Fruit growers keep asking our dealers for a driverless tracked air-blast sprayer, so nobody has to sit in the spray. The dealers will sell and rent it, and repair it in ordinary farm workshops. We'd build about 150 a year. They can pay roughly €16,000, so it has to leave our works at about €9,500.

It needs a 350 L tank and must carry 400 kg. I want at least 45 L/min on the trees at 40 bar, reaching 6 m up and 12 m across in total. It should do at least 2 km/h, climb a 45% grass slope with a full tank, hold there, and turn on the spot on turf. Mean ground pressure when full: 32 kPa at most. In season it works whole days, stopping only to refill, in rain, dust and pesticide. The electrical side is 48 V with 2 kW available on board. It runs by radio or satellite guidance, with stop buttons people can reach. Guards follow ISO 13857, and the drain takes a standard G1 hose fitting. Aim for 1,850 x 900 x 1,050 mm and 510 kg empty, which is what dealers plan their trailers around. Some orchard gates are tight, so nothing may pass 1.2 m in width, whatever happens.

We're a general farm-machinery works with sheet metal, machining, welding, coating and assembly. Our regular suppliers do castings, forgings, plastics and rubber mouldings, springs, extrusions, gears, plating and electronics. Use whatever suits, but watch the tooling at this volume.

The designer's answer:

**Twelve kilowatts, shared three ways**

I start with power, because it settles the layout. Pumping 65 L/min at 40 bar is 4.3 kW of water power, or 5.1 kW at the shaft at 85% efficiency. I allow the fan 16 N·m at 2,025 rpm, 3.4 kW. Two kilowatts of electricity cost about 2.35 kW at the generator. With 5% belt loss the total is 11.4 kW.

An all-battery machine loses at once. Fan and pump alone use 34 kWh in four hours, and a 12 V, 20 Ah lead-acid block holds 0.24 kWh for 6.4 kg, so the pack would weigh about 900 kg. I take a 12 kW petrol engine at 3,600 rpm, which refuels while the tank refills.

Putting the fan straight on the engine saves a belt but runs it 1.78 times faster. Power rises with the cube of speed, so it would ask for 19 kW. Belts let each machine have its own speed: 90 to 160 mm for the fan, a matched pair of 80 to 200 mm for the pump (1,440 rpm), and 80 to 95 mm for the generator (3,030 rpm). Electromagnetic clutches on fan and pump let the engine start and charge without them. Engine, pump and generator shift in slots to tension the belts.

Travel could also come from the engine through a steering gearbox, but ground speed would then be tied to the speed that fan and pump need. Two 48 V gear motors keep them apart and can turn the tracks in opposite directions.

**Air in from behind**

The tank goes in front, the engine in the middle and the 600 mm fan at the rear. If the fan drew air from the engine side, an open ring of equal area would need a gap of a quarter of the diameter, 150 mm, on a machine already short of length. So air enters from behind, meets a spun cone and leaves between two plates 108 mm apart. The closed front plate also carries the fan bearing and forms one wall of the belt case.

The impeller has eight separate blades, moulded in PA6-GF30, in a turned aluminium hub. That is 1,200 blades a year from one small mould, and a workshop can replace blades in pairs of equal weight. The intake guard has 10 mm slots with the blades 80 mm behind; a screen inside the outlet has 8 mm slots and 55 mm.

**Tracks that carry the tank**

My group estimate is 586 kg empty: running gear 150, frame 104, drives 58, batteries and controls 60, engine set 76, fan unit 70, tank 49, hood and rails 19. With 400 kg aboard I design for 986 kg, or 9.67 kN.

Two 180 mm tracks on a 940 mm ground run give 28.6 kPa. At 150 mm wide they would give 34 kPa, over the limit. Eight road wheels rock in four bogies, 8° each way, with a fixed wheel at each end of the run. Road and end wheels share one iron casting, 1,800 a year. A screw pushes each front idler out to tension its track.

The sprockets sit high at the rear, at 245 mm, which leaves the reducer case 159 mm above the ground. On the ground line that would be about 31 mm. Ten teeth at 60 mm pitch give a 95.5 mm pitch radius. On a 45% slope gravity needs 190 N·m a side, and rolling resistance of 0.06 brings it to 215. I allow 300 N·m for a full turn on turf. Through a 1:40 reducer the motors would give only 185 N·m continuously, 14% short of the slope, so I take 1:50, which gives 231. Their peak would then be 425, and the motor controllers are set to hold it to the 350 that the reducer is good for.

The turf turn pulls 3.1 kN on the track. Hung on the reducer's shaft, that load would act 159 mm outside the reducer's face. Instead a cast housing with two 6206 bearings takes it. The outer one sees about 4.5 kN before track tension, against a catalogue rating near 19.5 kN. The same housing carries the fan, so one pattern serves three places.

Three 60 x 40 x 3 cross tubes join the track beams. With the load shared evenly, each end takes 1.6 kN at 122 mm from deck post to track centre, about 29 MPa. Turning and uneven ground cost more, so an 8 mm gusset and a web in line with it lead each tube's load across to the track's outer plate. The frame is laser-cut and sawn S235, with no dedicated forming tools.

**A tank without a mould**

A moulded polyethylene tank won't rust, but it needs a large mould for 150 pieces a year, and inserts for everything that hangs on it. I weld the tank from 2 mm stainless 304: a rolled shell, flat ends and a floor, with a 1.5 mm baffle. Brackets for switches, charge regulator and hood weld straight to it. The floor lies on the deck, so only a narrow strip round the sump has to carry water unsupported.

A sump feeds the suction hose and filter. Two solenoid valves feed six twin nozzles a side through crimped hoses. At 40 bar the nozzles take 52 L/min and the tank's stirring jets 9.5, within the pump's 65.

**Batteries, leads and getting at things**

The generator's regulator is to give 34 A at 58.8 V, 2 kW. Four lead-acid blocks cover the peaks. Lithium would be lighter, but the price aim decides here. The blocks hang in a shut tray between the tracks; four bolts let it down, and it draws out forward.

Motor cables cross a bar under the deck to a closed box at the front. The two control cables pass over the left track in a welded conduit. An isolator, fuses and a contactor protect the drive supply. Five stop buttons, one facing forward and one facing out at each corner, disable drives, clutches and valves. The rear two stand on brackets on the rim of the fan's duct.

The chassis is welded and painted first, then takes drives, wheels, tracks, the front electrical box and batteries. Fan, engine, pump, generator and belts are built up on a bench as one unit, which six bolts fix to the deck. Tank, rails, hoses, control box and hood follow. The hood lifts on a gas spring.

**Against the brief**

The scanners asked for below aren't in the model that follows. They hold up its release, and so do the buyer's answers on width and mass.

- Tank: met, 370 L to the brim and 351 L with 5% headspace. A tank 22 mm lower would lack 0.77 m² x 22 mm = 17 L: it would hold 353 L to the brim, but only 335 L with headspace. The payload of 400 kg is the design load; the frame's welds must still be worked out for uneven load and fatigue, then tested on rough ground.
- Flow: not fully shown. The nozzles pass 52 L/min with 40 bar at them; 45 L/min needs only 30 there, which leaves 10 bar for losses in valves and hoses. These must be summed, as each side's 26 L/min runs through 8 mm bores. Reach of 6 m up and 12 m across: to be tested.
- Speed: not shown on grass. 56 rpm x 600 mm is 2.02 km/h, so slip over 0.8% misses the 2 km/h. The motors must turn faster at the same torque, and the machine has to be timed on grass.
- Slope: the 350 N·m peak covers the 215 needed, but the continuous torque, 185 x 50/40 = 231 N·m, isn't surely enough; grip on wet grass is to be tested. The 231 is only 7% above the 215, which rests on an assumed rolling resistance, so that must be measured, and a long climb must show whether the motors stay cool enough. At 2.0 km/h such a climb would take 2.5 kW at the sprockets and drain the pack, so the control board must slow down to what the generator can feed, which isn't in the model yet. The brakes hold 8 x 50 = 400 N·m against 190. A sudden stop could load the reducers above 350, so their shock rating must be checked.
- Turning on turf: within peak torque, 300 N·m allowed against 350; pull and heating to be tested.
- Ground pressure: met, 28.6 kPa as a mean against 32.
- Electrical side: 48 V met, 2 kW not shown. The generator's 2,000 W leaves next to nothing for the regulator's loss, so it must be a size larger. The engine has only 5% in hand with everything running, and the fan torque allowed in that sum must be measured first.
- Whole days: refuelling takes minutes; endurance to be tested.
- Weather and spray: stainless tank, coated steel, gasketed boxes; sealing to be tested.
- ISO 13857: met at the fan only as drawn. The outlet's 8 mm slots need 20 mm and have 55, but spread wider they need 80. The intake's 80 mm is just what its 10 mm slots need; spread wider they need 100. So the wires of both must stand closer. The belt case's openings and the open tracks are still to be checked, and the guard's stiffness under a hand is to be tested.
- Guidance: radio receiver, satellite navigator and control board are fitted; to be tested. Stopping for a person in its way is missed: it needs scanners in the stop circuit that watch both ends and also the sides, where its corners swing out in a turn, their range set from the measured stopping distance. Whether spray, dust and branches trip them must be tried in an orchard.
- Stop buttons: met, at the front and at all four corners. Without the rear two nobody behind the machine could reach one.
- Drain: met, G1.
- Height: met with the hood shut, 973 mm against 1,050. Length: met only as drawn, 1,849 mm from guard bolts to bumper against 1,850. Welding scatters by more than 1 mm, so the bumper's legs must be shortened; a bumper 25 mm further out would miss it, at 1,874 mm.
- Width: 900 mm missed, 1,039 mm over the left control box and right axle ends; the 1.2 m limit is met. Bringing the axles within 900 would put their inner ends 200 mm from the centreline, where the battery tray needs 242. A question to the buyer: do the dealers' trailers take 1,039 mm?
- Mass: missed, 586 kg against 510. Iron wheels, welded steel and lead-acid blocks are the price of cheap tooling and cheap bought parts. To the buyer again: can those trailers carry 586 kg?
- Workshop repair: catalogue bearings, seals and belts; to be tried by a dealer.
- Cost: not costed. Shared castings, sheet metal and lead-acid batteries serve it; outdoor safety scanners could eat up much of the €9,500, and must be priced first.

Two more weak spots remain. The suction filter stands 5 mm behind the tank, whose wall I expect to bulge up to 3.6 mm on a slope. That leaves 1.4 mm for shaking, so the wall needs a stiffener or the filter a place further back. The engine sits on its base without rubber, so vibration needs measuring.

design.py (build123d, millimetres) builds the pieces and their assembly, and ends with product, the parts list, where each made piece names the folder of its shop programs. Its other words: bodies: what moves as one, the first standing still; joins: how the copies of a body hold; joints: a tree, each at 0 in the pose drawn; stops: copies that meet at the end of a range; loops: pins that close a linkage; couples: gears, screws, belts and cables; followers: pushed along until they touch; rolls: how it runs on the floor; cables: drawn only; order: each copy with the way it comes from, and how far; show: about six seconds of the product at work; along: threaded on before the wire is fixed; carries: the load of its use; yearly: how many are made in a year; spec: the ratings, loads, sizes and flows of such a product; drives: what moves each axis; tools: tool points with their payload. Part 1 of 6:

FILE: design.py
"""Tracked orchard air-blast sprayer, 350 L. +x is forward (the tank's end), +y is left."""

import math
from collections import defaultdict
from functools import cache

from build123d import *


# ---------------------------------------------------------------- sizes

# Rubber track 180 x 60 x 49
TRACK_Y, TRACK_W, TRACK_PITCH, TRACK_LINKS = 372, 180, 60, 49
CARCASS, LUG = 15, 17
WINDOW_L, WINDOW_W = 36, 26  # sprocket windows between the steel cores
HORN_GAP, HORN_T, HORN_H = 30, 12, 22  # guide horns

# Wheels: each runs on two 6204 bearings (20 x 47 x 14) behind 28 x 47 x 7 lip seals
WHEEL_D, WHEEL_W, RIM_W, RIM_T, WEB_T = 140, 136, 36, 8, 8
HUB_D, HUB_BORE = 64, 41
ROAD_HUB_L, IDLER_HUB_L, IDLER_RIM_W = 120, 56, 26
BEARING_D, BEARING_W, SEAL_W = 47, 14, 7
SEAT_FIT, SHAFT_FIT, HUB_PLAY = 0.02, 0.01, 0.02  # bearing seats are N7 and m5; hubs slide on g6
AXLE_D, ROAD_AXLE_L, IDLER_AXLE_L, AXLE_RELIEF = 20, 250, 166, 4  # ground h6, for inner rings that stand still
COLLAR_D, COLLAR_BORE, FORK_PLAY = 28, 20.2, 0.3  # a wheel enters its fork with play, which its nuts take up
SPACER_BAND, SPACER_LEAD, AXLE_SOCKET = (38, 8), 1.5, (8, 10)  # diameter and width; chamfer in the bore; flats and depth
AXLE_HOLE = 20.5
AXLE_Z = LUG + CARCASS + WHEEL_D / 2
END_WHEEL_X = (-405, 535)
TOP_WHEEL_Z, CARRIER_X = 260, 95

# Track beam and bogies
PLATE, THICK_PLATE = 6, 8
BEAM_W, BEAM_X, BEAM_Z = 162, (-384, 556), (146, 200)
BEAM_SLOTS = ((-180, 220, 80), (CARRIER_X, 170, 50), (310, 190, 80))  # x, length, width
BOGIE_X, BOGIE_Z, BOGIE_ARM, BOGIE_R = (-105, 275), 174, 95, 22
BOGIE_IN, BOGIE_SWING = 166, 8
BOSS_D, BUSH_D, BUSH_BORE, BUSH_L, BUSH_FLANGE = 40, 28, 25, 20, (35, 1.5)  # flanged plain bush
BOGIE_SEAL, NIPPLE = (35, 2.5), (6, 5.5)  # O-ring round the bush's flange; thread of the grease nipple and its length
PIVOT_D, SPIGOT_HOLE, SPIGOT_D, SPIGOT_L = 24.95, 16, 15.97, 5.5
STOP_D, STOP_L, STOP_REACH = 16, 10, 55

# Tensioner
GUIDE_S, SLIDER_S, TUBE_WALL = 60, 50.8, 4  # a 2 inch section slides in the 60 x 4
GUIDE_X, SLIDER_X, SADDLE_X = (345, 505), (400, 535), (425, 485)
FORK_IN, FORK_H = 64, 50
TENSION_BOLT_L, TENSION_BACK = 120, SLIDER_X[1] - GUIDE_X[1]

# Sprocket drive
SPROCKET_X, SPROCKET_Z, TEETH = -485, 245, 10
SPROCKET_ROOT_D, SPROCKET_TIP_D, SPROCKET_T = 170, 212, 20
SPROCKET_HUB = (60, 72, 70)  # seat, collar and length
DRIVE_PLATE_Y, DRIVE_PLATE_T, DRIVE_PLATE_X, DRIVE_PLATE_Z = 213, 12, -580, (150, 400)
# Hypoid reducer of size 075: faces, hollow shaft, spigots 95 h8; a shim ring DIN 988 lies between its shaft and the first bearing
REDUCER_W, REDUCER_HUB_L, REDUCER_BORE, REDUCER_SPIGOT, PINION_RISE, REDUCER_RATIO = 112, 120, 28, 3, 60, 50
MOTOR_D, MOTOR_X = 108, (150, 350)  # from the sprocket's axis

# Bearing housing, the same for sprockets and fan: two 6206 C3 bearings (30 x 62 x 16), seal 40 x 62 x 7
HOUSING_D, HOUSING_L, HOUSING_PILOT, PILOT_D, HOUSING_BORE = 80, 120, 6, 95, 55
NOSE_FLOAT = 0.3  # the nose bearing slides in an H7 seat, this far from its shoulder and from the seal
FLANGE_D, FLANGE_T, FLANGE_PCD = 138, 12, 115
SHAFT_D, SHAFT_MID_D, BIG_BEARING_D, BIG_BEARING_W = 30, 38, 62, 16
SLEEVE_D, SLEEVE_L, END_WASHER_D = 40, 12, 40
KEY_W, KEY_H, KEY_SUNK, KEY_OVER = 8, 7, 4, 3.3  # DIN 6885
SMALL_KEY = (6, 3.5, 2.8)  # width and height, depth in the shaft, depth in the hub
END_TAP, POST_TAP = (10, 24, 30), (8, 20, 25)  # size, thread and drill depth
NOSE_BEARING_Z = HOUSING_L - SEAL_W - 1 - BIG_BEARING_W

# Frame and deck
CROSS_X, CROSS_W, CROSS_H, CROSS_Z = (-265, 38, 493), 60, 40, 153
# A gusset on one face of each cross beam, and a web in line with it, carry the beam on to the track's outer plate between two wheels
WEB_X = [x + s * (CROSS_W + THICK_PLATE) / 2 for x, s in zip(CROSS_X, (-1, 1, -1))]
WEB_NOTCH, BEAM_GUSSET_L, BEAM_GUSSET_HEEL = (44, 14), 66, (24, 38)
POST_S, POST_WALL, POST_Y = 50, 3, 250
TRAY_BOSS_D, POST_SLEEVE_D, POST_SLEEVE_L = 16, 14, (POST_S + CROSS_W) // 2  # welded through the hollow sections where bolts pull
BEARER_X, BEARER_W, BEARER_H, BEARER_WALL = (-562, -400, -130, 100, 350, 600), 50, 30, 2
GUARD_T = 2
CABLE_BAR_D, CABLE_BAR_L, CABLE_BAR_Z = 10, 530, 328
CABLE_BAR_X = CROSS_X[1] - (POST_S + CABLE_BAR_D) / 2
CONDUIT_D, CONDUIT_WALL, CONDUIT_X, CONDUIT_Y = 25, 1.5, -88, (205, 405)  # it carries the control cables over the left track
DECK_X, DECK_Y, DECK_Z, DECK_EDGE, DECK_T = (-597, 778), 462, 440, 35, 2.5
DECK_GROMMET, DECK_HOLE = (-198, 30), 50
UNDER_DECK = DECK_Z - DECK_T

# Tank, 350 L
TANK_X, TANK_Y, TANK_TOP, TANK_R, TANK_T = (-162, 760), 420, 934, 135, 2
TANK_BOLT_X, TANK_BOLT_Y = (-90, 175, 440), 432
BAFFLE_X, BAFFLE_T, BAFFLE_PITCH = 250, 1.5, 260
BAFFLE_PORT, BAFFLE_PORT_Z, BAFFLE_DRAIN, BAFFLE_VENT = 150, (590, 780), 120, 60  # it is open along the floor and along the roof
FILLER_X, FILLER_D, FILLER_PCD, LID_RING_D = 480, 330, 358, 380
HANDLE_X, HANDLE_Z = (15, 585), 700
JET_X, JET_Z = -30, 466
RINSE_Y, RINSE_Z, AGITATOR_Y, AGITATOR_Z = 0, 882, 321, 790
# The agitator pipe lies on the floor at the pump's pressure; two jets sweep each side of the baffle, with 9.5 L/min in all at 40 bar
PIPE_D, PIPE_WALL, PIPE_BEND, PIPE_X, PIPE_JET_D, PIPE_JETS = 14, 1.5, 35, (-90, 670), 0.9, (-20, 150, 400, 630)
SOCKET_L = 18
# The sump hangs through the deck; suction and drain leave its ends level with its bottom
SUMP_X, SUMP_Y, SUMP_DEPTH, SUMP_ROOM, LEVEL_Z = (150, 300), 70, 74, (22, 25), 415
FILTER, FILTER_Z, FILTER_TAIL = (-209, 100), 452, 64  # it stands clear of the full tank's bulging wall
DRAIN_X, DRAIN_LUG_W, DRAIN_LUG_T = 676, 48, 4
STATION_Y, STATION_Z, STATION_SIZE, STATION_T, STATION_PITCH = 170, 780, (60, 190, 76), 3, 62  # the switches on the tank's front
SIDE_STOP, STOP_BRACKET = (40, 352, 740), (66, 30, 56)  # ahead of the tank, y, z of a stop button at each front corner; reach, foot, height
REAR_STOP, REAR_STOP_FOOT = (366, 620), 57  # y, z of a stop button at each rear corner; its bracket's foot laps the rim of the fan's duct
NAVIGATOR_X, NAVIGATOR_D, NAVIGATOR_H = -15, 110, 28  # it stands higher than the hood, and clear of the hood's way in

# Rails
RAIL_D, RAIL_WALL, RAIL_Y, RAIL_X, RAIL_Z, RAIL_BEND = 28, 2, 444, (-237, 730), 628, 56
BAR_D, BAR_Z, LEAD_D, LEAD_Z, LEAD_SAG, LEAD_TIES = 25, 515, 8, 498, 12, (20, 323, 645)  # the switches' lead is tied under the left bar
FOOT_L, FOOT_W, FOOT_T, FOOT_BOLTS = 92, 36, 4, 64
BUMPER_Z, BUMPER_RISE, BUMPER_LEG = 462, 38, 164

# Fan unit: heights are along the fan's axis, rearward from the back plate's front face
FAN_X, FAN_Z, FAN_D = -651, 590, 600
BACK_T, NOZZLE_PLATE_T, OUTLET_GAP = 4, 3, 108
ARCH_R, ARCH_SIDE, ARCH_FOOT, ARCH_FOOT_Y = 383, 270, 332, 290
WEEP_D, WEEP_Y = 10, 270  # rain and drips leave at both corners of the outlet's floor
DUCT_BORE, DUCT_T, DUCT_L, RIM_D, RIM_RING_T = 606, 2, 199, 660, 3
CONE_D, CONE_TOP_D, CONE_T = 480, 150, 1.5
SEAT_RING_T, SEAT_TUBE_D, SEAT_TUBE_WALL = 10, 88.9, 3
ROD_D, ROD_R, ROD_ANGLE, LOW_ROD = 12, 368, 73, -258
NOZZLE_R, NOZZLE_FIRST, NOZZLE_STEP, NOZZLE_DROPS = 350, 18, 22, (-85, -205)
TEE_OFF, TEE_HALF, TEE_STEM, FERRULE_L, HOSE_D, HOSE_BORE = 24, 38, 20, 18, 13, 8
BIG_HOSE_D, BIG_HOSE_BORE, SUCTION_D, SUCTION_BORE, TAIL_L, CLIP_W = 25, 19, 32, 25, 22, 9
G14, G12, G34, G1 = (13.16, 1.337), (20.96, 1.814), (26.44, 1.814), (33.25, 2.309)  # pipe threads: diameter, pitch
G1_HOLE = 33.6
NOZZLE_FACE = BACK_T + OUTLET_GAP + NOZZLE_PLATE_T
RIM_FACE = NOZZLE_FACE + DUCT_L

# Impeller
BLADES, BLADE_PHASE, BLADE_PITCH, BLADE_TWIST, BLADE_T, BLADE_CAMBER = 8, 34, 40, 16, 3, 0.0012
FAN_HUB_D, FAN_HUB_L, FAN_HUB_Z = 130, 40, 192  # the blades run 80 behind the guard's 10 mm slots, to ISO 13857
ROOT_D, ROOT_BORE, ROOT_R, ROOT_PIN_R, ROOT_PIN_HOLE = 22, 14, 35, 50, 6.2
BLADE_LEAD = ((66, 19), (130, 19), (200, 27), (255, 48), (FAN_D / 2, 72))  # radius, offset round the axis
BLADE_TRAIL = ((66, -19), (130, -44), (200, -61), (255, -64), (FAN_D / 2, -55))

# Guard on the intake, and screen on the outlet: wire, first radius, pitch, turns
GUARD_COIL, COIL_END = (3, 47, 13, 19), 265  # each end runs on for so many degrees as a ring
SCREEN_COIL, SCREEN_SPOKE_R = (2.5, 76, 10.5, 21), (55, 320)  # the blades run 55 from its 8 mm slots, where ISO 13857 asks 20
SPOKE_D, SPOKES, SPOKE_R, GUARD_DISC_D = 4, 12, (20, 300), 68
GUARD_BOLTS, GUARD_BOLT_R, LOOP_R, LOOP_W = 6, 319, 258, 11

# Engine base
BASE_X, BASE_Y, BASE_T = -235, 378, 4
BASE_TOP = DECK_Z + BEARER_H + BASE_T
LUG_X, LUG_L, LUG_OUT = (-520, -320), 60, 42
LUG_BOLT_Y = BASE_Y + 24
FRONT_LUG_X, RAIL_BOSS_D = BASE_X + LUG_BOLT_Y - BASE_Y, 20  # two more lugs hold its front down on bosses in the deck's rails
GUSSET_W, GUSSET_Z = 46, (-85, 125)  # from the back plate, and from the deck
ENGINE_BEARER_W, NUT_BAR, NUT_BAR_PLAY = 70, (25, 12), 1  # a channel is boxed in under each row of the engine's feet, and a tapped bar slides across in it

# Engine, pump, generator and belts
ENGINE_H = 133
ENGINE = (-546, -150, BASE_TOP + ENGINE_H)  # shaft at its face
ENGINE_FEET, ENGINE_FOOT_T, CYLINDER_X, CYLINDER_RISE = [(x, y) for x in (45, 145) for y in (-106, 106)], 14, 88, 18
PUMP = (-441, 175, BASE_TOP + 144)
PUMP_FEET = [(x, y) for x in (-90, 90) for y in (-55, 78)]
PUMP_OUTLETS, PUMP_HEAD_Y = (-30, 32), 178
GENERATOR = (-542, 95, 825)
GENERATOR_PCD, GENERATOR_SHAFT, GENERATOR_KEY_L = 110, 19, 40
STAND_D, STAND_R, STAND_ANGLES = 20, 95, (165, 65, -22, -78)
XPA = (12.7, 11, 10)  # ISO 4184: top width, pitch width, height
# To be changed, a belt passes between the engine's end bolt and the back plate, and between the fan's and the bulkhead.
# Plane, pitch diameters on the engine and on the driven shaft, section
FAN_BELT, PUMP_BELT, GENERATOR_BELT = (-617, 90, 160, XPA), (-568, 80, 200, XPA), (-598, 80, 95, XPA)
GROOVE_ANGLE, GROOVE_PITCH, PULLEY_W, FAN_CLUTCH_L, GENERATOR_PULLEY_L = 36, 15, 18, 42, 60
PUMP_BELTS = [(PUMP_BELT[0] - k * GROOVE_PITCH, *PUMP_BELT[1:]) for k in range(2)]  # a matched pair carries 8.8 kW, 1.7 times the pump's load
ENGINE_PULLEY_Z, CLUTCH_ARM_R = (6, 74, 80), 108  # from the engine's face: hub, its end, the rim's end
BELT_EASE, BELT_TAKE_UP, PUMP_SHIFT, GENERATOR_SHIFT = 18, 10, 10, 5  # travel in the slots

# Belt case: back plate, two ribs, bulkhead and cover shut the belts in. The braced bulkhead also ties posts and back plate to the base
CASE = ((298, 484), (298, 785), (168, 934), (10, 934), (-224, 755), (-224, 484))  # y, z round the cover's outside
CASE_X, CASE_LEG, CASE_FLAP = (-640, -557), (-604, 731), (218, (560, 680))  # the legs' rear edge and top; the flap's edge and heights
BULKHEAD_X, BULKHEAD_FOOT, BULKHEAD_BOLT_Y, BULKHEAD_GROMMET = GENERATOR[0] - PLATE, 34, (-195, 250), (10, 500)
BULKHEAD = ((302, 787), (170, 938), (8, 938), (-236, 751))  # y, z of its upper corners
BRACE_Y, BRACE_X, BRACE_Z, BRACE_BOLT_X = 66, -396, 742, (-516, -421)
RIB_W, RIB_H, RIB_FOOT, RIB_TAPS = 45, 276, (62, 32), ((30, 267), (54, 20))  # from the back plate and the base

# Starter battery YTZ14S and relay box on the engine base
STARTER_BATTERY, STARTER_BATTERY_AT, STARTER_POLE = (87, 150, 110), (-295, 185), (-30, 58)
HOLD_DOWN_X, HOLD_DOWN_HOLES = 15, 188
RELAY_BOX = (-295, 45, 64, 70, 45)  # x, y, width, length, height

# Hood
HOOD_X, HOOD_Y, HOOD_Z, HOOD_BEVEL, HOOD_T = (-648, -122), 488, (752, 947), 49, 1.5
PANEL_T = 2.5  # the rear panel carries the hinges against the gas spring's one-sided push
VENT_D, VENT_PITCH, VENT_GRID, VENT_Z = 20, (28, 29), (18, 4), 817
EXHAUST_COLUMNS, EXHAUST_ROWS = range(1, 6), range(3)
HINGE_X, HINGE_Z, HINGE_Y, HINGE_L, HINGE_HOLES, HINGE_REACH = FAN_X + PANEL_T + 4, 951, 200, 60, 36, 24
HOOD_SCREW_X, HOOD_SCREW_Y = -185, 385
STAY_L, STAY_TUBE, STAY_ROD, STAY_EYE = 535, (19, 280), 8, 18  # gas spring 8/19, extended between its eyes
STAY_FOOT, STAY_ARM, STAY_PIN_L, STAY_LUG_T = (-190, 811), (140, -28), 20, 3  # x, z on the tank, and from the hinge
PANEL_BOLTS = ((-200, 780), (230, 775), *[(y, 885) for y in (-HINGE_Y, HINGE_Y)])  # y, z; one stands under each hinge

# Battery tray and power box
BATTERY, BATTERY_GAP, AISLE = (181, 77, 170), 0.5, 50  # 6-DZF-20; the blocks lie on their sides, with their poles in the aisle
TRAY_T, TRAY_H, TRAY_BOLT_Y, TRAY_STRAP = 2, 80, 212, (60, 6)  # the straps pass between the road axles' inner ends
PAD_W, PAD_T, PAD_GAP = 32, 6, 5  # rubber on the clamps and the tray's walls takes up the blocks' scatter; it is squeezed by a sixth
PACK_FUSE, PACK_SOCKET, PLUG_L, PLUG_NOSE = (110, 34, 32), (80, 56, 26), 54, (26, 48, 18)  # in the aisle, and on the rear clamp: x, y, z
LID_PORTS = {"plus": (45, -10, 20), "minus": (10, 10, 20), "probe": (-28, 0, 16), "vent": (135, 0, 16)}  # x, y from the pack's middle, thread
PACK_LEAD, MOTOR_LEAD, DRIVE_LEAD, CHARGE_LEAD = 11, 19, 9, 6  # diameters of 25, 3 x 10, 16 and 6 mm2
ISOLATOR_AT, ISOLATOR = (768, -125, 362), (58, 56)  # under the deck's front edge; width and depth
BOX_T, COVER_GAP, GASKET_T, GASKET_GAP = 1.5, 2.1, 6, 4  # the box's rim lands inside the foam's edge, and squeezes it by a third
POWER_BOX_X, POWER_BOX_Y, POWER_BOX_Z = CROSS_X[2] + CROSS_W / 2 + PLATE, 190, (160, 350)
BOX_EAR_Y, BOX_EAR_H, POWER_BOLT_Z = (160, 268), (184, 104), (215, 295)
GLAND_Z, GLAND_PITCH, MOTOR_GLAND_Y, MOTOR_GLAND_Z, SENSOR_GLAND_Z = 328, 34, 138, 298, 254
GLAND_ROW = {"isolator": 16, "plus": 20, "sense": 16, "charge": 20, "switches": 16, "minus": 20, "control": 16}  # threads, from the right
GLANDS = {**{name: ((k - 3) * GLAND_PITCH, GLAND_Z, size) for k, (name, size) in enumerate(GLAND_ROW.items())},
          **{f"{side} {name}": (s * MOTOR_GLAND_Y, z, size) for side, s in (("left", 1), ("right", -1))
             for name, z, size in (("motor", MOTOR_GLAND_Z, 32), ("sensors", SENSOR_GLAND_Z, 16))}}  # y, z, thread
PILLAR_L, PILLAR_Y, PILLAR_Z = 160, 174, (176, 334)
# Each motor controller has a heat sink of its own, over a window in the box's end; the fins stand upright in free air. 40 W warm it by 35 K.
SINK_X, SINK_Z, SINK_BASE, SINK_FLANGE, SINK_LAP, SINK_SCREW_PITCH = (547, 673), (172, 338), 14, (13, 6), (17, 9), 120
FINS, FIN_H, FIN_ROOT, FIN_TIP = 8, 34, 4.4, 2.4
CONTROLLER = (84, 112, 62)  # width, length between the ears, depth
# On the back wall: y, z, then as above
CONTACTOR, MAIN_FUSE, SHUNT, TERMINALS = (100, 210, 56, 56, 70), (-5, 232, 36, 110, 36), (-10, 186, 28, 120, 36), (-22, 283, 44, 156, 48)
CONVERTER, PRECHARGE_RELAY, PRECHARGE_RESISTOR = (-127, 203, 74, 46, 32), (92, 283, 30, 28, 44), (148, 205, 16, 30, 16)
# The generator's regulator is a finned unit with its own fan. It hangs on the tank's rear wall, in the air that the engine draws in.
CHARGER, CHARGER_AT, CHARGER_HOLES, CHARGER_FAN = (200, 120, 70), (135, 805), (216, 90), (80, 25)  # length, height, depth; y, z
CHARGER_RAIL = (25, 44, 2)  # depth, width, thickness

# Side box and control board
BOARD_PLUGS = {"power box": (52, 0), "engine": (22, -26), "receiver": (-36, 28)}  # rearward, up
SIDE_BOX_X, SIDE_BOX_DEPTH, SIDE_BOX_Z = (0, 605), 77, (368, 464)
SIDE_BOLT_X, SIDE_BOLT_Z, STRAP_T = (-45, 650), 420, 3
SIDE_SCREW_X, SIDE_SCREW_OUT, SIDE_LIPS = (70, 535), 62, (23, 12)
RECEIVER_X, RECEIVER_OUT, RECEIVER_EARS, LEAD_OUT = 310, 29, 104, 42
BOARD_X, BOARD_L, BOARD_W, BOARD_T, BOARD_HOLES, STANDOFF_L = 220, 130, 76, 1.6, (120, 66), 8

CLINCH = {5: (6.4, 8.7, 2)}  # self-clinching nuts: shank, body, height
CLEAR = {3: 3.4, 4: 4.5, 5: 5.5, 6: 6.6, 8: 9, 10: 11, 16: 17.5}  # clearance holes
PITCH = {3: 0.5, 4: 0.7, 5: 0.8, 6: 1, 8: 1.25, 10: 1.5, 16: 2, 20: 2.5}
SIDES = (1, -1)  # left, right
ORIGIN, XP, YP, ZP = Vector(), Vector(1, 0, 0), Vector(0, 1, 0), Vector(0, 0, 1)
BASE = (Align.CENTER, Align.CENTER, Align.MIN)
CUT = Mode.SUBTRACT


# ---------------------------------------------------------------- geometry shared by the pieces

def sin(a):
    return math.sin(math.radians(a))


def cos(a):
    return math.cos(math.radians(a))


def tan(a):
    return math.tan(math.radians(a))


def polar(r, a, centre=(0, 0)):
    return centre[0] + r * cos(a), centre[1] + r * sin(a)


def span(pair):
    return pair[1] - pair[0]


def middle(pair):
    return (pair[0] + pair[1]) / 2


def at(point, z=ZP, x=None):
    """A place whose z axis points along z."""
    z = Vector(z)
    return Plane(Vector(point), x_dir=x or (YP if abs(z.normalized().X) > 0.9 else XP), z_dir=z).location


def outline(points, plane=Plane.XY):
    """A closed outline; a corner (u, v, r) is rounded."""
    with BuildSketch(plane) as sketch:
        Polygon(*[p[:2] for p in points], align=None)
        for u, v, r in (p for p in points if len(p) > 2 and p[2]):
            fillet(sketch.vertices().sort_by_distance((u, v, 0))[0], r)
    return sketch.sketch


def folded(points, t, plane=Plane.XY, radius=None):
    """Section of sheet t thick that lies left of the line through points, bent to an inside radius at each corner."""
    p, radius = [Vector(*q) for q in points], radius or t
    normals = [ZP.cross((b - a).normalized()) for a, b in zip(p, p[1:])]
    near, far = [], []
    for q, a, b in zip(p, normals[:1] + normals, normals + normals[-1:]):
        turn, o = a.cross(b).Z, q + (a + b) * (t / (1 + a.dot(b)))
        radii = (0, 0) if abs(turn) < 1e-9 else (radius + t, radius) if turn > 0 else (radius, radius + t)
        near.append((q.X, q.Y, radii[0]))
        far.append((o.X, o.Y, radii[1]))
    return outline(near + far[::-1], plane)


def tangents(wheels):
    """Outward normal (degrees) and length of each span of a loop round wheels (u, v, r), anticlockwise."""
    spans = []
    for (u, v, r), (u2, v2, r2) in zip(wheels, wheels[1:] + wheels[:1]):
        d = math.hypot(u2 - u, v2 - v)
        spans.append((math.degrees(math.atan2(v2 - v, u2 - u) - math.acos((r - r2) / d)), math.sqrt(d * d - (r - r2) ** 2)))
    return spans


def loop_legs(wheels):
    """Each span and the arc after it: the wheel it leaves, normal, length, the wheel it meets, angle of wrap."""
    spans = tangents(wheels)
    return [(a, normal, length, b, (after - normal) % 360)
            for a, b, (normal, length), (after, _) in zip(wheels, wheels[1:] + wheels[:1], spans, spans[1:] + spans[:1])]


def loop_length(wheels):
    return sum(length + b[2] * math.radians(wrap) for _, _, length, b, wrap in loop_legs(wheels))


def loop_spot(wheels, s):
    """The point s along the loop, and its outward normal."""
    for a, normal, length, b, wrap in loop_legs(wheels):
        if s <= length:
            return polar(s, normal + 90, polar(a[2], normal, a)), normal
        turned_by, s = math.degrees((s - length) / b[2]), s - length - b[2] * math.radians(wrap)
        if turned_by <= wrap:
            return polar(b[2], normal + turned_by, b), normal + turned_by


def loop(wheels, grow=0, plane=Plane.XY):
    """The face inside a loop round wheels."""
    with BuildSketch(plane) as sketch:
        with BuildLine():
            for a, normal, _, b, wrap in loop_legs(wheels):
                Line(polar(a[2] + grow, normal, a), polar(b[2] + grow, normal, b))
                ThreePointArc(*[polar(b[2] + grow, normal + wrap * k / 2, b) for k in range(3)])
        make_face()
    return sketch.sketch


def spin(points, mode=Mode.ADD):
    """Revolves a half section of (r, z) about z."""
    revolve(outline(points, Plane.XZ), Axis.Z, mode=mode)


def both_ends(half):
    """A half section and its mirror image in z = 0."""
    return half + [(p[0], -p[1], *p[2:]) for p in half[::-1]]


def rod(d, start, way, length, mode=Mode.ADD):
    with Locations(at(start, way)):
        Cylinder(d / 2, length, align=BASE, mode=mode)


def hexagon(flats, start, way, length, mode=Mode.ADD):
    with BuildSketch(Plane(at(start, way))) as sketch:
        RegularPolygon(flats / 2, 6, major_radius=False)
    extrude(sketch.sketch, length, dir=way, mode=mode)


def block(x, y, z, r=0, along=Axis.Z, mode=Mode.ADD):
    """A box between pairs of coordinates, its edges along one axis rounded."""
    with BuildPart() as box:
        with Locations((middle(x), middle(y), middle(z))):
            Box(abs(span(x)), abs(span(y)), abs(span(z)))
        if r:
            fillet(box.edges().filter_by(along), r)
    add(box.part, mode=mode)


def holes(d, points, way=ZP, reach=20):
    """Through holes in a wall at points."""
    with Locations(*[at(p, way) for p in points]):
        Cylinder(d / 2, 2 * reach, mode=CUT)


def tapped(start, way, size=END_TAP):
    """A blind tapped hole from start along way, with its countersink and drill point."""
    d, thread, drill = size
    r = (d - PITCH[d]) / 2
    with BuildPart() as tool:
        spin([(0, 0), (d / 2 + 0.5, 0), (d / 2, 0.5), (d / 2, thread), (r, thread), (r, drill), (0, drill + r / tan(59))])
    add(tool.part.moved(at(start, way)), mode=CUT)


def tray(length, width, t, long_h, short_h, closed=True):
    """A sheet on z = 0 with its four edges folded up; closed corners leave a seam of 0.2."""
    for plane, half, run, h in ((Plane.YZ, width / 2, length / 2, long_h), (Plane.XZ, length / 2, width / 2, short_h)):
        extrude(folded([(-half, h), (-half, 0), (half, 0), (half, h)], t, plane), run - 3 * t, both=True)
        for s in SIDES if closed else ():
            wall = [(s * half, 3 * t), (s * half, h), (s * (half - t), h), (s * (half - t), 3 * t)]
            extrude(outline(wall, plane), run - t - 0.2, both=True)


def box_tube(w, h, wall, length):
    """Hollow section along z from 0."""
    with BuildPart() as tube:
        with BuildSketch():
            RectangleRounded(w, h, 2 * wall)
            RectangleRounded(w - 2 * wall, h - 2 * wall, wall, mode=CUT)
        extrude(amount=length)
    return tube.part


def sleeve(d, bore, length, edge=0):
    """Ring or round tube along z from 0."""
    with BuildPart() as ring:
        Cylinder(d / 2, length, align=BASE)
        if bore:
            Cylinder(bore / 2, length, align=BASE, mode=CUT)
        if edge:
            chamfer([e for e in ring.edges().filter_by(GeomType.CIRCLE) if abs(e.radius - d / 2) < 1e-6], edge)
    return ring.part


def bent(points, radius, d, wall=0):
    """Round tube, hose or wire through points, with one bend radius."""
    with BuildPart() as tube:
        with BuildLine() as path:
            if len(points) > 2:
                FilletPolyline(*points, radius=radius)
            else:
                Line(*points)
        with BuildSketch(Plane(points[0], z_dir=Vector(points[1]) - Vector(points[0]))):
            Circle(d / 2)
            if wall:
                Circle(d / 2 - wall, mode=CUT)
        sweep(path=path.wire())
    return tube.part


def keyway(bore, width=KEY_W, over=KEY_OVER, side=1):
    """Broached keyway toward +x, or with side = -1 toward -x."""
    block((0, side * (bore / 2 + over)), (-width / 2, width / 2), (-200, 200), mode=CUT)


def key_seat(d, z, length, width=KEY_W, depth=KEY_SUNK, side=1):
    """Milled seat for a round-ended key on the +x side of a shaft, or with side = -1 on the other."""
    with BuildSketch(Plane.YZ.offset(side * (d / 2 - depth))) as slot:
        with Locations((0, z)):
            SlotOverall(length, width, rotation=90)
    extrude(slot.sketch, side * 2 * depth, mode=CUT)


# The track's pitch line is the cords' layer; the idler stands where the links are taut.
CORD = TEETH * TRACK_PITCH / (2 * math.pi) - SPROCKET_ROOT_D / 2


def track_wheels(idler_x, grow=0):
    r = WHEEL_D / 2 + grow
    return [(END_WHEEL_X[0], AXLE_Z, r), (END_WHEEL_X[1], AXLE_Z, r), (idler_x, TOP_WHEEL_Z, r), (SPROCKET_X, SPROCKET_Z, SPROCKET_ROOT_D / 2 + grow)]


IDLER_X = 620
for _ in range(12):
    IDLER_X += (TRACK_LINKS * TRACK_PITCH - loop_length(track_wheels(IDLER_X, CORD))) / 1.5
LINKS = [loop_spot(track_wheels(IDLER_X, CORD), (k + 0.5) * TRACK_PITCH) for k in range(TRACK_LINKS)]
TOOTH_ANGLE = min(LINKS, key=lambda link: link[0][0])[1]
STOP_TILT = math.degrees(math.atan2(BOGIE_Z - AXLE_Z, BOGIE_ARM)) - BOGIE_SWING
STOP_AT = polar(BOGIE_R + STOP_D / 2, 90 - STOP_TILT, polar(STOP_REACH, -STOP_TILT))
BEAM_TOP = BEAM_Z[1] + PLATE
BEAM_IN_Y = TRACK_Y - BEAM_W / 2
POST_Z = (CROSS_Z + CROSS_H, UNDER_DECK - POST_S)


# ---------------------------------------------------------------- running gear

@cache
def make_track():
    wheels = track_wheels(IDLER_X)
    links = [at((u, 0, v), (cos(a), 0, sin(a)), (-sin(a), 0, cos(a))) for (u, v), a in LINKS]
    edge = TRACK_W / 2 + 1
    groove = [(-12, 11), (12, 11), (12, 38), (22, 54), (25, edge), (-3, edge), (-2, 60), (-12, 44)]
    with BuildPart() as grooves:  # stepped lugs, the two rows half a pitch apart
        for s in SIDES:
            extrude(outline([(u - 6 + s * TRACK_PITCH / 4, s * v) for u, v in groove], Plane.XY.offset(CARCASS - CORD)), LUG + 6, dir=ZP)
    with BuildPart() as horns:
        for s in SIDES:
            horn = [(-11, 2 - CORD), (11, 2 - CORD), (6, -CORD - HORN_H), (-6, -CORD - HORN_H)]
            extrude(outline(horn, Plane.XZ.offset(s * (HORN_GAP + HORN_T) / 2)), HORN_T / 2, both=True)
    with BuildPart() as track:
        extrude(loop(wheels, CARCASS + LUG, Plane.XZ), TRACK_W / 2, both=True)
        chamfer(track.edges().filter_by(Axis.Y, reverse=True), 8)
        extrude(loop(wheels, 0, Plane.XZ), TRACK_W, both=True, mode=CUT)
        extrude(loop(wheels, 2 * (CARCASS + LUG), Plane.XZ) - loop(wheels, CARCASS + 4, Plane.XZ), WINDOW_W / 2 + 1, both=True, mode=CUT)
        with Locations(*links):
            add(grooves.part, mode=CUT)
            Box(WINDOW_L, WINDOW_W, 50, mode=CUT)
        cores = [loop_spot(track_wheels(IDLER_X, CORD), k * TRACK_PITCH) for k in range(TRACK_LINKS)]
        with Locations(*[at((u, 0, v), (cos(a), 0, sin(a)), (-sin(a), 0, cos(a))) for (u, v), a in cores]):
            add(horns.part)
    return track.part


def wheel_bore(hub_l):
    """Half of a wheel's bore, from the middle outward: shoulder, seat for bearing and seal, lead-in."""
    seat, r = hub_l / 2 - SEAL_W - BEARING_W, (BEARING_D - SEAT_FIT) / 2
    return [(HUB_BORE / 2, seat), (r, seat), (r, hub_l / 2 - 0.8), (r + 0.8, hub_l / 2)]


@cache
def make_road_wheel():
    r, face, inner, hub = WHEEL_D / 2, WHEEL_W / 2, WHEEL_W / 2 - RIM_W, HUB_D / 2
    with BuildPart() as wheel:
        spin(both_ends([*wheel_bore(ROAD_HUB_L), (hub - 1, ROAD_HUB_L / 2), (hub, inner + WEB_T, 5), (r - RIM_T - 1, inner + WEB_T, 5), (r - RIM_T, face),
                        (r - 1.5, face), (r, face - 1.5), (r, inner + 1), (hub, inner - 1, 6)]))
    return wheel.part


@cache
def make_idler_wheel():
    r, face, hub = WHEEL_D / 2, IDLER_RIM_W / 2, HUB_D / 2
    with BuildPart() as wheel:
        spin(both_ends([*wheel_bore(IDLER_HUB_L), (hub - 1, IDLER_HUB_L / 2), (hub, WEB_T / 2 + 1, 5), (r - RIM_T - 3, WEB_T / 2 + 1, 4), (r - RIM_T - 2, face),
                        (r - 2, face), (r, face - 2)]))
    return wheel.part


def axle(length, plain):
    """M20 on both ends; the plain middle runs through both plates and ends in the washers. A hexagon key in its outer end holds it against the nuts."""
    r, end, relief = AXLE_D / 2, length / 2, AXLE_D / 2 - 1.8
    flats, depth = AXLE_SOCKET
    with BuildPart() as shaft:
        spin(both_ends([(0, end), (r - 2, end), (r, end - 2), (r, plain / 2 + AXLE_RELIEF), (relief, plain / 2 + AXLE_RELIEF), (relief, plain / 2), (r, plain / 2)]))
        spin([(0, end), (SOCKET_DRILL[0] / 2, end), (SOCKET_DRILL[0] / 2, end - SOCKET_DRILL[1]), (0, end - SOCKET_DRILL[1] - SOCKET_DRILL[0] / 2 / tan(70))], CUT)
        hexagon(flats, ZP * end, -ZP, depth, CUT)
    return shaft.part


SOCKET_DRILL = (AXLE_SOCKET[0] + 0.2, AXLE_SOCKET[1] + 4)  # with room for the broach's chips
BOGIE_W, FORK_W = BOGIE_IN + 2 * PLATE, FORK_IN + 2 * THICK_PLATE
ROAD_AXLE_PLAIN, END_AXLE_PLAIN, IDLER_AXLE_PLAIN = BOGIE_W + 2, BEAM_W + 2, FORK_W + 2


@cache
def make_road_axle():
    return axle(ROAD_AXLE_L, ROAD_AXLE_PLAIN)


@cache
def make_end_axle():
    return axle(ROAD_AXLE_L, END_AXLE_PLAIN)


@cache
def make_idler_axle():
    return axle(IDLER_AXLE_L, IDLER_AXLE_PLAIN)


def spacer(hub_l):
    """Between the inner rings. Its band keeps it within 1.5 of the hub's axis, so that the axle finds its bore."""
    (band_d, band_w), end, r, bore = SPACER_BAND, hub_l / 2 - SEAL_W - BEARING_W, COLLAR_D / 2, COLLAR_BORE / 2
    with BuildPart() as tube:
        spin(both_ends([(bore, end - SPACER_LEAD), (bore + SPACER_LEAD, end), (r - 0.5, end), (r, end - 0.5), (r, band_w / 2), (band_d / 2 - 0.5, band_w / 2),
                        (band_d / 2, band_w / 2 - 0.5)]))
    return tube.part


def collar(inside, hub_l):
    """Carries the lip seal, and clamps the inner ring against the plate."""
    return sleeve(COLLAR_D, COLLAR_BORE, (inside - FORK_PLAY - hub_l) / 2 + SEAL_W, 0.8)


@cache
def make_road_spacer():
    return spacer(ROAD_HUB_L)


@cache
def make_idler_spacer():
    return spacer(IDLER_HUB_L)


@cache
def make_bogie_collar():
    return collar(BOGIE_IN, ROAD_HUB_L)


@cache
def make_end_collar():
    return collar(BEAM_W - 2 * PLATE, ROAD_HUB_L)


@cache
def make_idler_collar():
    return collar(FORK_IN, IDLER_HUB_L)


@cache
def make_bogie_plate():
    axles = [(s * BOGIE_ARM, AXLE_Z - BOGIE_Z) for s in (-1, 1)]
    with BuildPart() as plate:
        with BuildSketch(Plane.XZ) as fork:
            for p in axles:
                add(loop([(*p, BOGIE_R), (0, 0, BOGIE_R)]))
            fillet(fork.vertices().sort_by_distance((0, -BOGIE_R, 0))[0], 30)
            Circle(SPIGOT_HOLE / 2, mode=CUT)  # reamed
            with Locations(*axles):
                Circle(AXLE_HOLE / 2, mode=CUT)
        extrude(amount=PLATE / 2, both=True)
    return plate.part


@cache
def make_bogie_pivot():
    shoulder, r = BOGIE_IN / 2, SPIGOT_D / 2
    with BuildPart() as pivot:
        spin(both_ends([(0, shoulder + SPIGOT_L), (r - 0.5, shoulder + SPIGOT_L), (r, shoulder + SPIGOT_L - 0.5), (r, shoulder),
                        (PIVOT_D / 2 - 0.5, shoulder), (PIVOT_D / 2, shoulder - 0.5)]))
        for s in SIDES:
            tapped(ZP * s * (shoulder + SPIGOT_L), ZP * -s)
    return pivot.part


@cache
def make_pivot_boss():
    """Its grease hole points to +x."""
    with BuildPart() as boss:
        add(sleeve(BOSS_D, BUSH_D, BEAM_W))
        rod(NIPPLE[0], ZP * BEAM_W / 2, XP, BOSS_D, CUT)
    return boss.part


@cache
def make_bogie_stop():
    return sleeve(STOP_D, 0, STOP_L)


@cache
def make_beam_side():
    rear, front = END_WHEEL_X
    with BuildPart() as side:
        with BuildSketch(Plane.XZ):
            with Locations((middle(BEAM_X), middle(BEAM_Z))):
                Rectangle(span(BEAM_X), span(BEAM_Z))
            add(loop([(rear, AXLE_Z, 24), (rear + 75, BEAM_Z[0] + 14, 10), (rear + 24, BEAM_Z[0] + 36, 10)]))
            add(loop([(front, AXLE_Z, 24), (front + 9, BEAM_Z[0] + 24, 10), (front - 45, BEAM_Z[0] + 14, 10)]))
            with Locations(*[(x, AXLE_Z) for x in END_WHEEL_X]):
                Circle(AXLE_HOLE / 2, mode=CUT)
            with Locations(*[(x, BOGIE_Z) for x in BOGIE_X]):
                Circle(BOSS_D / 2 + 0.15, mode=CUT)
        extrude(amount=PLATE / 2, both=True)
    return side.part


@cache
def make_beam_top():
    with BuildPart() as top:
        with BuildSketch():
            with Locations((middle(BEAM_X), 0)):
                Rectangle(span(BEAM_X), BEAM_W - PLATE)
            for x, length, width in BEAM_SLOTS:
                with Locations((x, 0)):
                    SlotOverall(length, width, mode=CUT)
            with Locations(*[(x, 0) for x in BEAM_X]):  # room for sprocket and idler
                RectangleRounded(70, 50, 12, mode=CUT)
        extrude(amount=PLATE)
    return top.part


@cache
def make_beam_web():
    """Across the track beam; its notch clears the carrier wheel."""
    half, (low, high), (w, depth) = BEAM_W / 2 - PLATE, BEAM_Z, WEB_NOTCH
    side = [(half, low), (half, high), (w / 2 + depth, high), (w / 2 - 4, high - depth, 12)]
    with BuildPart() as web:
        extrude(outline(side + [(-p[0], *p[1:]) for p in side[::-1]], Plane.YZ), THICK_PLATE / 2, both=True)
    return web.part


@cache
def make_beam_gusset():
    """y = 0 is the track beam's inner plate."""
    (low, high), (heel, toe) = BEAM_Z, BEAM_GUSSET_HEEL
    corners = [(0, low), (0, high), (-heel, high), (-BEAM_GUSSET_L, POST_Z[0]), (-BEAM_GUSSET_L, CROSS_Z), (-toe, CROSS_Z), (-heel, low)]
    with BuildPart() as gusset:
        extrude(outline(corners, Plane.YZ), THICK_PLATE / 2, both=True)
    return gusset.part


def axle_lug(length):
    """Plate from its welded edge at x = 0 to a round end about an axle at x = length."""
    with BuildPart() as lug:
        with BuildSketch():
            Rectangle(length, FORK_H, align=(Align.MIN, Align.CENTER))
            with Locations((length, 0)):
                Circle(FORK_H / 2)
                Circle(AXLE_HOLE / 2, mode=CUT)
        extrude(amount=THICK_PLATE / 2, both=True)
    return lug.part


@cache
def make_carrier_lug():
    return axle_lug(TOP_WHEEL_Z - BEAM_TOP)


@cache
def make_fork_cheek():
    return axle_lug(IDLER_X - SLIDER_X[1] - THICK_PLATE)


def end_plate(w, h, hole=0):
    with BuildPart() as plate:
        with BuildSketch():
            RectangleRounded(w, h, 6)
            if hole:
                Circle(hole / 2, mode=CUT)
        extrude(amount=THICK_PLATE)
    return plate.part


@cache
def make_fork_bridge():
    return end_plate(FORK_W + 16, GUIDE_S + 4)


@cache
def make_guide_cap():
    return end_plate(GUIDE_S - 4, GUIDE_S - 4, CLEAR[16])


@cache
def make_slider_cap():
    return end_plate(SLIDER_S - 5, SLIDER_S - 5)


@cache
def make_tension_guide():
    return box_tube(GUIDE_S, GUIDE_S, TUBE_WALL, span(GUIDE_X))


@cache
def make_tension_slider():
    return box_tube(SLIDER_S, SLIDER_S, TUBE_WALL, span(SLIDER_X))


@cache
def make_guide_saddle():
    seat, half = TOP_WHEEL_Z - GUIDE_S / 2 - BEAM_TOP, GUIDE_S / 2 + 0.2
    with BuildPart() as saddle:
        side = [(BEAM_W / 2 - 10, 0), (BEAM_W / 2 - 10, 6), (half + 8, seat + 32), (half, seat + 32), (half, seat, 7)]
        extrude(outline(side + [(-p[0], *p[1:]) for p in side[::-1]], Plane.YZ), PLATE / 2, both=True)
    return saddle.part


# ---------------------------------------------------------------- sprocket drive; z runs outward from the housing's flange

@cache
def make_bearing_housing():
    r, seat, nose, bore = HOUSING_D / 2, (BIG_BEARING_D - SEAT_FIT) / 2, BIG_BEARING_D / 2, HOUSING_BORE / 2
    pilot, flange, shoulders = PILOT_D / 2, FLANGE_D / 2, (BIG_BEARING_W - HOUSING_PILOT, NOSE_BEARING_Z - NOSE_FLOAT)
    with BuildPart() as housing:
        spin([(seat + 0.8, -HOUSING_PILOT), (pilot - 1, -HOUSING_PILOT), (pilot, 1 - HOUSING_PILOT), (pilot, 0), (flange - 1, 0), (flange, 1), (flange, FLANGE_T - 1),
              (flange - 1, FLANGE_T), (r, FLANGE_T), (r, HOUSING_L - 1), (r - 1, HOUSING_L), (nose + 0.8, HOUSING_L), (nose, HOUSING_L - 0.8),
              (nose, shoulders[1]), (bore, shoulders[1]), (bore, shoulders[0]), (seat, shoulders[0]), (seat, 0.8 - HOUSING_PILOT)])
        holes(CLEAR[8], FLANGE_BOLTS)
    return housing.part


FLANGE_BOLTS = [polar(FLANGE_PCD / 2, 45 + 90 * k) for k in range(4)]
SPROCKET_HUB_Z = NOSE_BEARING_Z + BIG_BEARING_W + SLEEVE_L
FLANGE_Y = DRIVE_PLATE_Y + DRIVE_PLATE_T
SPROCKET_MID_Z = TRACK_Y - FLANGE_Y
REDUCER_MID_Z = -DRIVE_PLATE_T - REDUCER_W / 2
REDUCER_Z = (REDUCER_MID_Z - REDUCER_HUB_L / 2, REDUCER_MID_Z + REDUCER_HUB_L / 2)
SHIM = (SLEEVE_D, REDUCER_BORE, -HOUSING_PILOT - REDUCER_Z[1])
# ends of the shaft, diameter of its inner end, key seats (diameter, middle, length), and the seats opposite them
SPROCKET_KEY = (SHAFT_D, SPROCKET_HUB_Z + 34, 63)
SPROCKET_SHAFT = ((REDUCER_Z[0] + 2, SPROCKET_HUB_Z + SPROCKET_HUB[2] - 2), REDUCER_BORE, ((REDUCER_BORE, REDUCER_MID_Z, 100), SPROCKET_KEY), (SPROCKET_KEY,))
FAN_SHAFT = ((2 - HOUSING_PILOT - FAN_CLUTCH_L, FLANGE_T + FAN_HUB_Z + FAN_HUB_L - 2), SHAFT_D,
             ((SHAFT_D, -HOUSING_PILOT - FAN_CLUTCH_L / 2, 32), (SHAFT_D, FLANGE_T + FAN_HUB_Z + 19, 32)), ())


def shaft(ends, inner_d, keys, opposite):
    seat, mid, first, last = (SHAFT_D + SHAFT_FIT) / 2, SHAFT_MID_D / 2, (inner_d - HUB_PLAY) / 2, (SHAFT_D - HUB_PLAY) / 2
    shoulder, nose = BIG_BEARING_W - HOUSING_PILOT, NOSE_BEARING_Z + BIG_BEARING_W
    step = [(first, 1 - HOUSING_PILOT), (seat, 2 - HOUSING_PILOT)] if inner_d < SHAFT_D else [(first, -HOUSING_PILOT), (seat, -HOUSING_PILOT)]
    with BuildPart() as part:
        spin([(0, ends[0]), (first - 1, ends[0]), (first, ends[0] + 1), *step, (seat, shoulder), (mid, shoulder), (mid, NOSE_BEARING_Z), (seat, NOSE_BEARING_Z),
              (seat, nose), (last, nose), (last, ends[1] - 1), (last - 1, ends[1]), (0, ends[1])])
        tapped(ZP * ends[0], ZP)
        tapped(ZP * ends[1], -ZP)
        for side, seats in zip(SIDES, (keys, opposite)):
            for d, z, length in seats:
                key_seat(d, z, length, side=side)
    return part.part


@cache
def make_sprocket_shaft():
    return shaft(*SPROCKET_SHAFT)


@cache
def make_seal_sleeve():
    return sleeve(SLEEVE_D, SHAFT_D + 0.1, SLEEVE_L, 0.8)


@cache
def make_sprocket():
    root, tip = SPROCKET_ROOT_D / 2, SPROCKET_TIP_D / 2
    with BuildPart() as sprocket:
        with BuildSketch():
            Circle(root)
            with PolarLocations(0, TEETH):
                add(outline([(root - 6, -15), (root + 3, -15), (tip, -7, 4), (tip, 7, 4), (root + 3, 15), (root - 6, 15)]))
            Circle(SPROCKET_HUB[0] / 2 + 0.2, mode=CUT)
        extrude(amount=SPROCKET_T / 2, both=True)
    return sprocket.part


@cache
def make_sprocket_hub():
    (seat, collar_d, length), bore = SPROCKET_HUB, SHAFT_D / 2
    shoulder = SPROCKET_MID_Z - SPROCKET_T / 2 - SPROCKET_HUB_Z
    with BuildPart() as hub:
        spin([(bore + 0.8, 0), (collar_d / 2 - 1, 0), (collar_d / 2, 1), (collar_d / 2, shoulder), (seat / 2, shoulder), (seat / 2, length - 1),
              (seat / 2 - 1, length), (bore + 0.8, length), (bore, length - 0.8), (bore, 0.8)])
        for side in SIDES:
            keyway(SHAFT_D, side=side)
    return hub.part


@cache
def make_end_washer():
    return sleeve(END_WASHER_D, CLEAR[10], PLATE)

# Hypoid gear motor, about the middle of its output axis
@cache
def make_reducer_case():
    half = REDUCER_W / 2
    with BuildPart() as case:
        block((-86, 86), (-half + 6, half - 6), (-86, 119), 14, Axis.Y)
        rod(FLANGE_D, YP * -half, YP, REDUCER_W)
        rod(PILOT_D, YP * -(half + REDUCER_SPIGOT), YP, REDUCER_W + 2 * REDUCER_SPIGOT)
        block((80, MOTOR_X[0] - 10), (-46, 46), (PINION_RISE - 84, PINION_RISE + 46), 30, Axis.X)  # helical first stage
        rod(MOTOR_D + 2, (MOTOR_X[0] - 10, 0, PINION_RISE), XP, 10)
        for z in range(-60, 61, 20):  # cooling fins
            block((-90, -80), (-half + 14, half - 14), (z - 5, z + 5), mode=CUT)
        rod(132, YP * -18, YP, 36, CUT)
        holes(46, [ORIGIN], YP, REDUCER_W)
        rod(38, (-62, 0, PINION_RISE), XP, MOTOR_X[1], CUT)
        for s in SIDES:
            for u, v in FLANGE_BOLTS:
                rod(8, (u, s * half, v), YP * -s, 20, CUT)
    return case.part


@cache
def make_reducer_wheel():
    with BuildPart() as wheel:
        rod(45, ZP * REDUCER_Z[0], ZP, REDUCER_HUB_L)
        rod(2 * PINION_RISE - 31, ZP * (REDUCER_MID_Z - 14), ZP, 28)
        holes(REDUCER_BORE, [ORIGIN], reach=200)
        keyway(REDUCER_BORE)
    return wheel.part


@cache
def make_motor_case():
    with BuildPart() as case:
        rod(MOTOR_D + 2, XP * MOTOR_X[0], XP, 10)
        rod(MOTOR_D, XP * MOTOR_X[0], XP, span(MOTOR_X))
        block((MOTOR_X[1] - 70, MOTOR_X[1] - 10), (-32, 32), (44, 80), 5)  # terminal box
        rod(62, XP * (MOTOR_X[0] + 24), XP, span(MOTOR_X) - 48, CUT)
        rod(20.2, XP * MOTOR_X[0], XP, span(MOTOR_X), CUT)
    return case.part


@cache
def make_motor_rotor():
    with BuildPart() as rotor:
        rod(20, XP * -60, XP, MOTOR_X[1] + 95)
        rod(30, XP * -30, XP, 60)  # pinion; it is drawn on the rotor's shaft
        rod(60, XP * (MOTOR_X[0] + 30), XP, span(MOTOR_X) - 60)  # magnets
        rod(76, XP * (MOTOR_X[1] + 10), XP, 6)  # brake disc
    return rotor.part


@cache
def make_motor_brake():
    with BuildPart() as brake:
        rod(96, XP * MOTOR_X[1], XP, 48)
        chamfer(brake.edges().filter_by(GeomType.CIRCLE).sort_by(Axis.X)[-1], 4)
        rod(80, XP * MOTOR_X[1], XP, 16.3, CUT)
        rod(22, XP * MOTOR_X[1], XP, 40, CUT)
    return brake.part


# ---------------------------------------------------------------- frame and deck

@cache
def make_cross_beam():
    return box_tube(CROSS_W, CROSS_H, POST_WALL, 2 * BEAM_IN_Y)


@cache
def make_tray_beam():
    with BuildPart() as beam:
        add(make_cross_beam())
        holes(TRAY_BOSS_D, [(0, 0, BEAM_IN_Y + s * TRAY_BOLT_Y) for s in SIDES], YP, CROSS_H)
    return beam.part


@cache
def make_tray_boss():
    with BuildPart() as boss:
        add(sleeve(TRAY_BOSS_D, 0, CROSS_H, 0.5))
        tapped(ZP * CROSS_H, -ZP, POST_TAP)
    return boss.part


@cache
def make_upright():
    return box_tube(POST_S, POST_S, POST_WALL, span(POST_Z))


@cache
def make_front_upright():
    with BuildPart() as post:
        add(make_upright())
        holes(POST_SLEEVE_D, [(0, 0, z - POST_Z[0]) for z in POWER_BOLT_Z], XP, POST_S)
    return post.part


@cache
def make_upright_sleeve():
    return sleeve(POST_SLEEVE_D, CLEAR[8], POST_SLEEVE_L)


@cache
def make_cable_bar():
    return sleeve(CABLE_BAR_D, 0, CABLE_BAR_L)


RAIL_START, CONDUIT_Z = DECK_X[0] + 6, UNDER_DECK - POST_S / 2
OUTLET_Z = DECK_Z - SUMP_DEPTH + TANK_T + 14


@cache
def make_deck_rail():
    with BuildPart() as rail:
        add(box_tube(POST_S, POST_S, BEARER_WALL, span(DECK_X) - 12))
        holes(CONDUIT_D, [ZP * (CONDUIT_X - RAIL_START)], XP, POST_S)
        holes(RAIL_BOSS_D, [ZP * (FRONT_LUG_X - RAIL_START)], YP, POST_S)
    return rail.part


@cache
def make_rail_boss():
    with BuildPart() as boss:
        add(sleeve(RAIL_BOSS_D, 0, POST_S, 0.5))
        tapped(ZP * POST_S, -ZP)
    return boss.part


@cache
def make_conduit():
    return sleeve(CONDUIT_D, CONDUIT_D - 2 * CONDUIT_WALL, span(CONDUIT_Y))


@cache
def make_conduit_bush():
    """z = 0 is the conduit's end."""
    r, bore = CONDUIT_D / 2 - CONDUIT_WALL + 0.2, CONDUIT_D / 2 - 2 * CONDUIT_WALL
    with BuildPart() as bush:
        spin([(bore, -12), (r - 0.6, -12), (r, -10), (r, 0), (CONDUIT_D / 2 + 1, 0), (CONDUIT_D / 2 + 1, 3, 1), (bore, 3, 2)])
    return bush.part


def deck_lug(z, hole):
    """Hangs under the deck, about its hole at height z; its welded edge lies toward +y."""
    with BuildPart() as lug:
        with BuildSketch():
            Rectangle(DRAIN_LUG_W, UNDER_DECK - z, align=(Align.CENTER, Align.MIN))
            Circle(DRAIN_LUG_W / 2)
            Circle(hole / 2, mode=CUT)
        extrude(amount=DRAIN_LUG_T)
    return lug.part


@cache
def make_drain_lug():
    return deck_lug(OUTLET_Z, G1_HOLE)


@cache
def make_isolator_lug():
    return deck_lug(ISOLATOR_AT[2], PANEL_HOLE)


@cache
def make_deck_bearer():
    return box_tube(BEARER_W, BEARER_H, BEARER_WALL, 2 * POST_Y - POST_S)


@cache
def make_outrigger():
    return box_tube(BEARER_W, BEARER_H, BEARER_WALL, DECK_Y - 12 - POST_Y - POST_S / 2)


TANK_BOLTS = [(x, s * TANK_BOLT_Y) for s in SIDES for x in TANK_BOLT_X]
RAIL_BOLTS = [(x + k * FOOT_BOLTS / 2, s * RAIL_Y) for s in SIDES for x in RAIL_X for k in (-1, 1)]
LUG_BOLTS = [(x, s * LUG_BOLT_Y) for s in SIDES for x in LUG_X]
FRONT_LUG_BOLTS = [(FRONT_LUG_X, s * POST_Y) for s in SIDES]


@cache
def make_deck():
    """Lies upside down, about the middle of its top face."""
    def spots(points):
        return [(x - middle(DECK_X), -y) for x, y in points]

    with BuildPart() as deck:
        tray(span(DECK_X), 2 * DECK_Y, DECK_T, DECK_EDGE, DECK_EDGE)
        holes(CLEAR[8], spots(TANK_BOLTS + RAIL_BOLTS), reach=5)
        holes(CLEAR[10], spots(LUG_BOLTS + FRONT_LUG_BOLTS), reach=5)
        holes(DECK_HOLE, spots([DECK_GROMMET]), reach=5)
        holes(G1_HOLE, spots([FILTER]), reach=5)
        with Locations(*spots([(middle(SUMP_X), 0)])):
            x, y = span(SUMP_X) / 2 + SUMP_ROOM[0], SUMP_Y + SUMP_ROOM[1]
            block((-x, x), (-y, y), (-5, 5), 20, mode=CUT)
        holes(CLEAR[8], [(*p, DECK_Z - SIDE_BOLT_Z) for p in spots((x, s * DECK_Y) for x in SIDE_BOLT_X for s in SIDES)], YP, 5)
    return deck.part


GUARD_SCREWS = [(DRIVE_PLATE_X + 13, z) for z in (DRIVE_PLATE_Z[0] + 20, DRIVE_PLATE_Z[1] - 30)]


@cache
def make_drive_plate():
    """About the sprocket's axis. It stands on the rear cross beam and laps upright and rail."""
    front, beam, (low, high) = CROSS_X[0] + 5, CROSS_X[0] - CROSS_W / 2, DRIVE_PLATE_Z
    corners = [(DRIVE_PLATE_X, low, 10), (beam, low), (beam, POST_Z[0]), (front, POST_Z[0]), (front, high + 5), (DRIVE_PLATE_X, high + 5, 10)]
    with BuildPart() as plate:
        with BuildSketch(Plane.XZ):
            add(outline([(x - SPROCKET_X, z - SPROCKET_Z, *r) for x, z, *r in corners]))
            Circle(PILOT_D / 2 + 0.15, mode=CUT)
            with Locations(*FLANGE_BOLTS):
                Circle(CLEAR[8] / 2, mode=CUT)
            with Locations(*[(x - SPROCKET_X, z - SPROCKET_Z) for x, z in GUARD_SCREWS]):
                Circle(4, mode=CUT)
            with Locations((135, 40)):
                RectangleRounded(80, 150, 20, mode=CUT)
        extrude(amount=DRIVE_PLATE_T / 2, both=True)
    return plate.part


@cache
def make_rear_guard():
    y, back, t = FLANGE_Y + GUARD_T, -6, GUARD_T
    with BuildPart() as guard:
        extrude(folded([(24, y), (back, y), (back, -y), (24, -y)], t), POST_Z[1] - 3 - DRIVE_PLATE_Z[0])
        holes(CLEAR[8], [(x - DRIVE_PLATE_X, s * y, z - DRIVE_PLATE_Z[0]) for x, z in GUARD_SCREWS for s in SIDES], YP, 5)
    return guard.part


# ---------------------------------------------------------------- tank; z = 0 is the floor's top, x as in the product

TANK_FLOOR = DECK_Z + TANK_T
TANK_H = TANK_TOP - TANK_FLOOR
FILLER_SCREWS = [polar(FILLER_PCD / 2, 30 + 60 * k, (FILLER_X, 0)) for k in range(6)]
SOCKET_BORE = {G14: 11, G34: 22, G1: 28}


@cache
def make_tank_shell():
    with BuildPart() as shell:
        section = folded([(TANK_Y, 0), (TANK_Y, TANK_H), (-TANK_Y, TANK_H), (-TANK_Y, 0)], TANK_T, Plane.YZ.offset(TANK_X[0]), TANK_R - TANK_T)
        extrude(section, span(TANK_X), dir=XP)
        holes(FILLER_D, [(FILLER_X, 0, TANK_H)])
        holes(3.8, [(*p, TANK_H) for p in FILLER_SCREWS])
        holes(SOCKET_BORE[G34], [(JET_X, TANK_Y, JET_Z - TANK_FLOOR)], YP)
    return shell.part


@cache
def make_tank_floor():
    y, flange, ear = TANK_Y + 3, TANK_BOLT_Y + 13, (TANK_BOLT_X[0] - 30, TANK_BOLT_X[-1] + 30)
    side = [(TANK_X[0] - 3, y), (ear[0] - 20, y), (ear[0], flange, 10), (ear[1], flange, 10), (ear[1] + 20, y), (TANK_X[1] + 3, y)]
    with BuildPart() as floor:
        extrude(outline(side + [(p[0], -p[1], *p[2:]) for p in side[::-1]]), -TANK_T, dir=ZP)
        holes(CLEAR[8], TANK_BOLTS)
        block(SUMP_X, (TANK_T - SUMP_Y, SUMP_Y - TANK_T), (-5, 5), mode=CUT)
    return floor.part
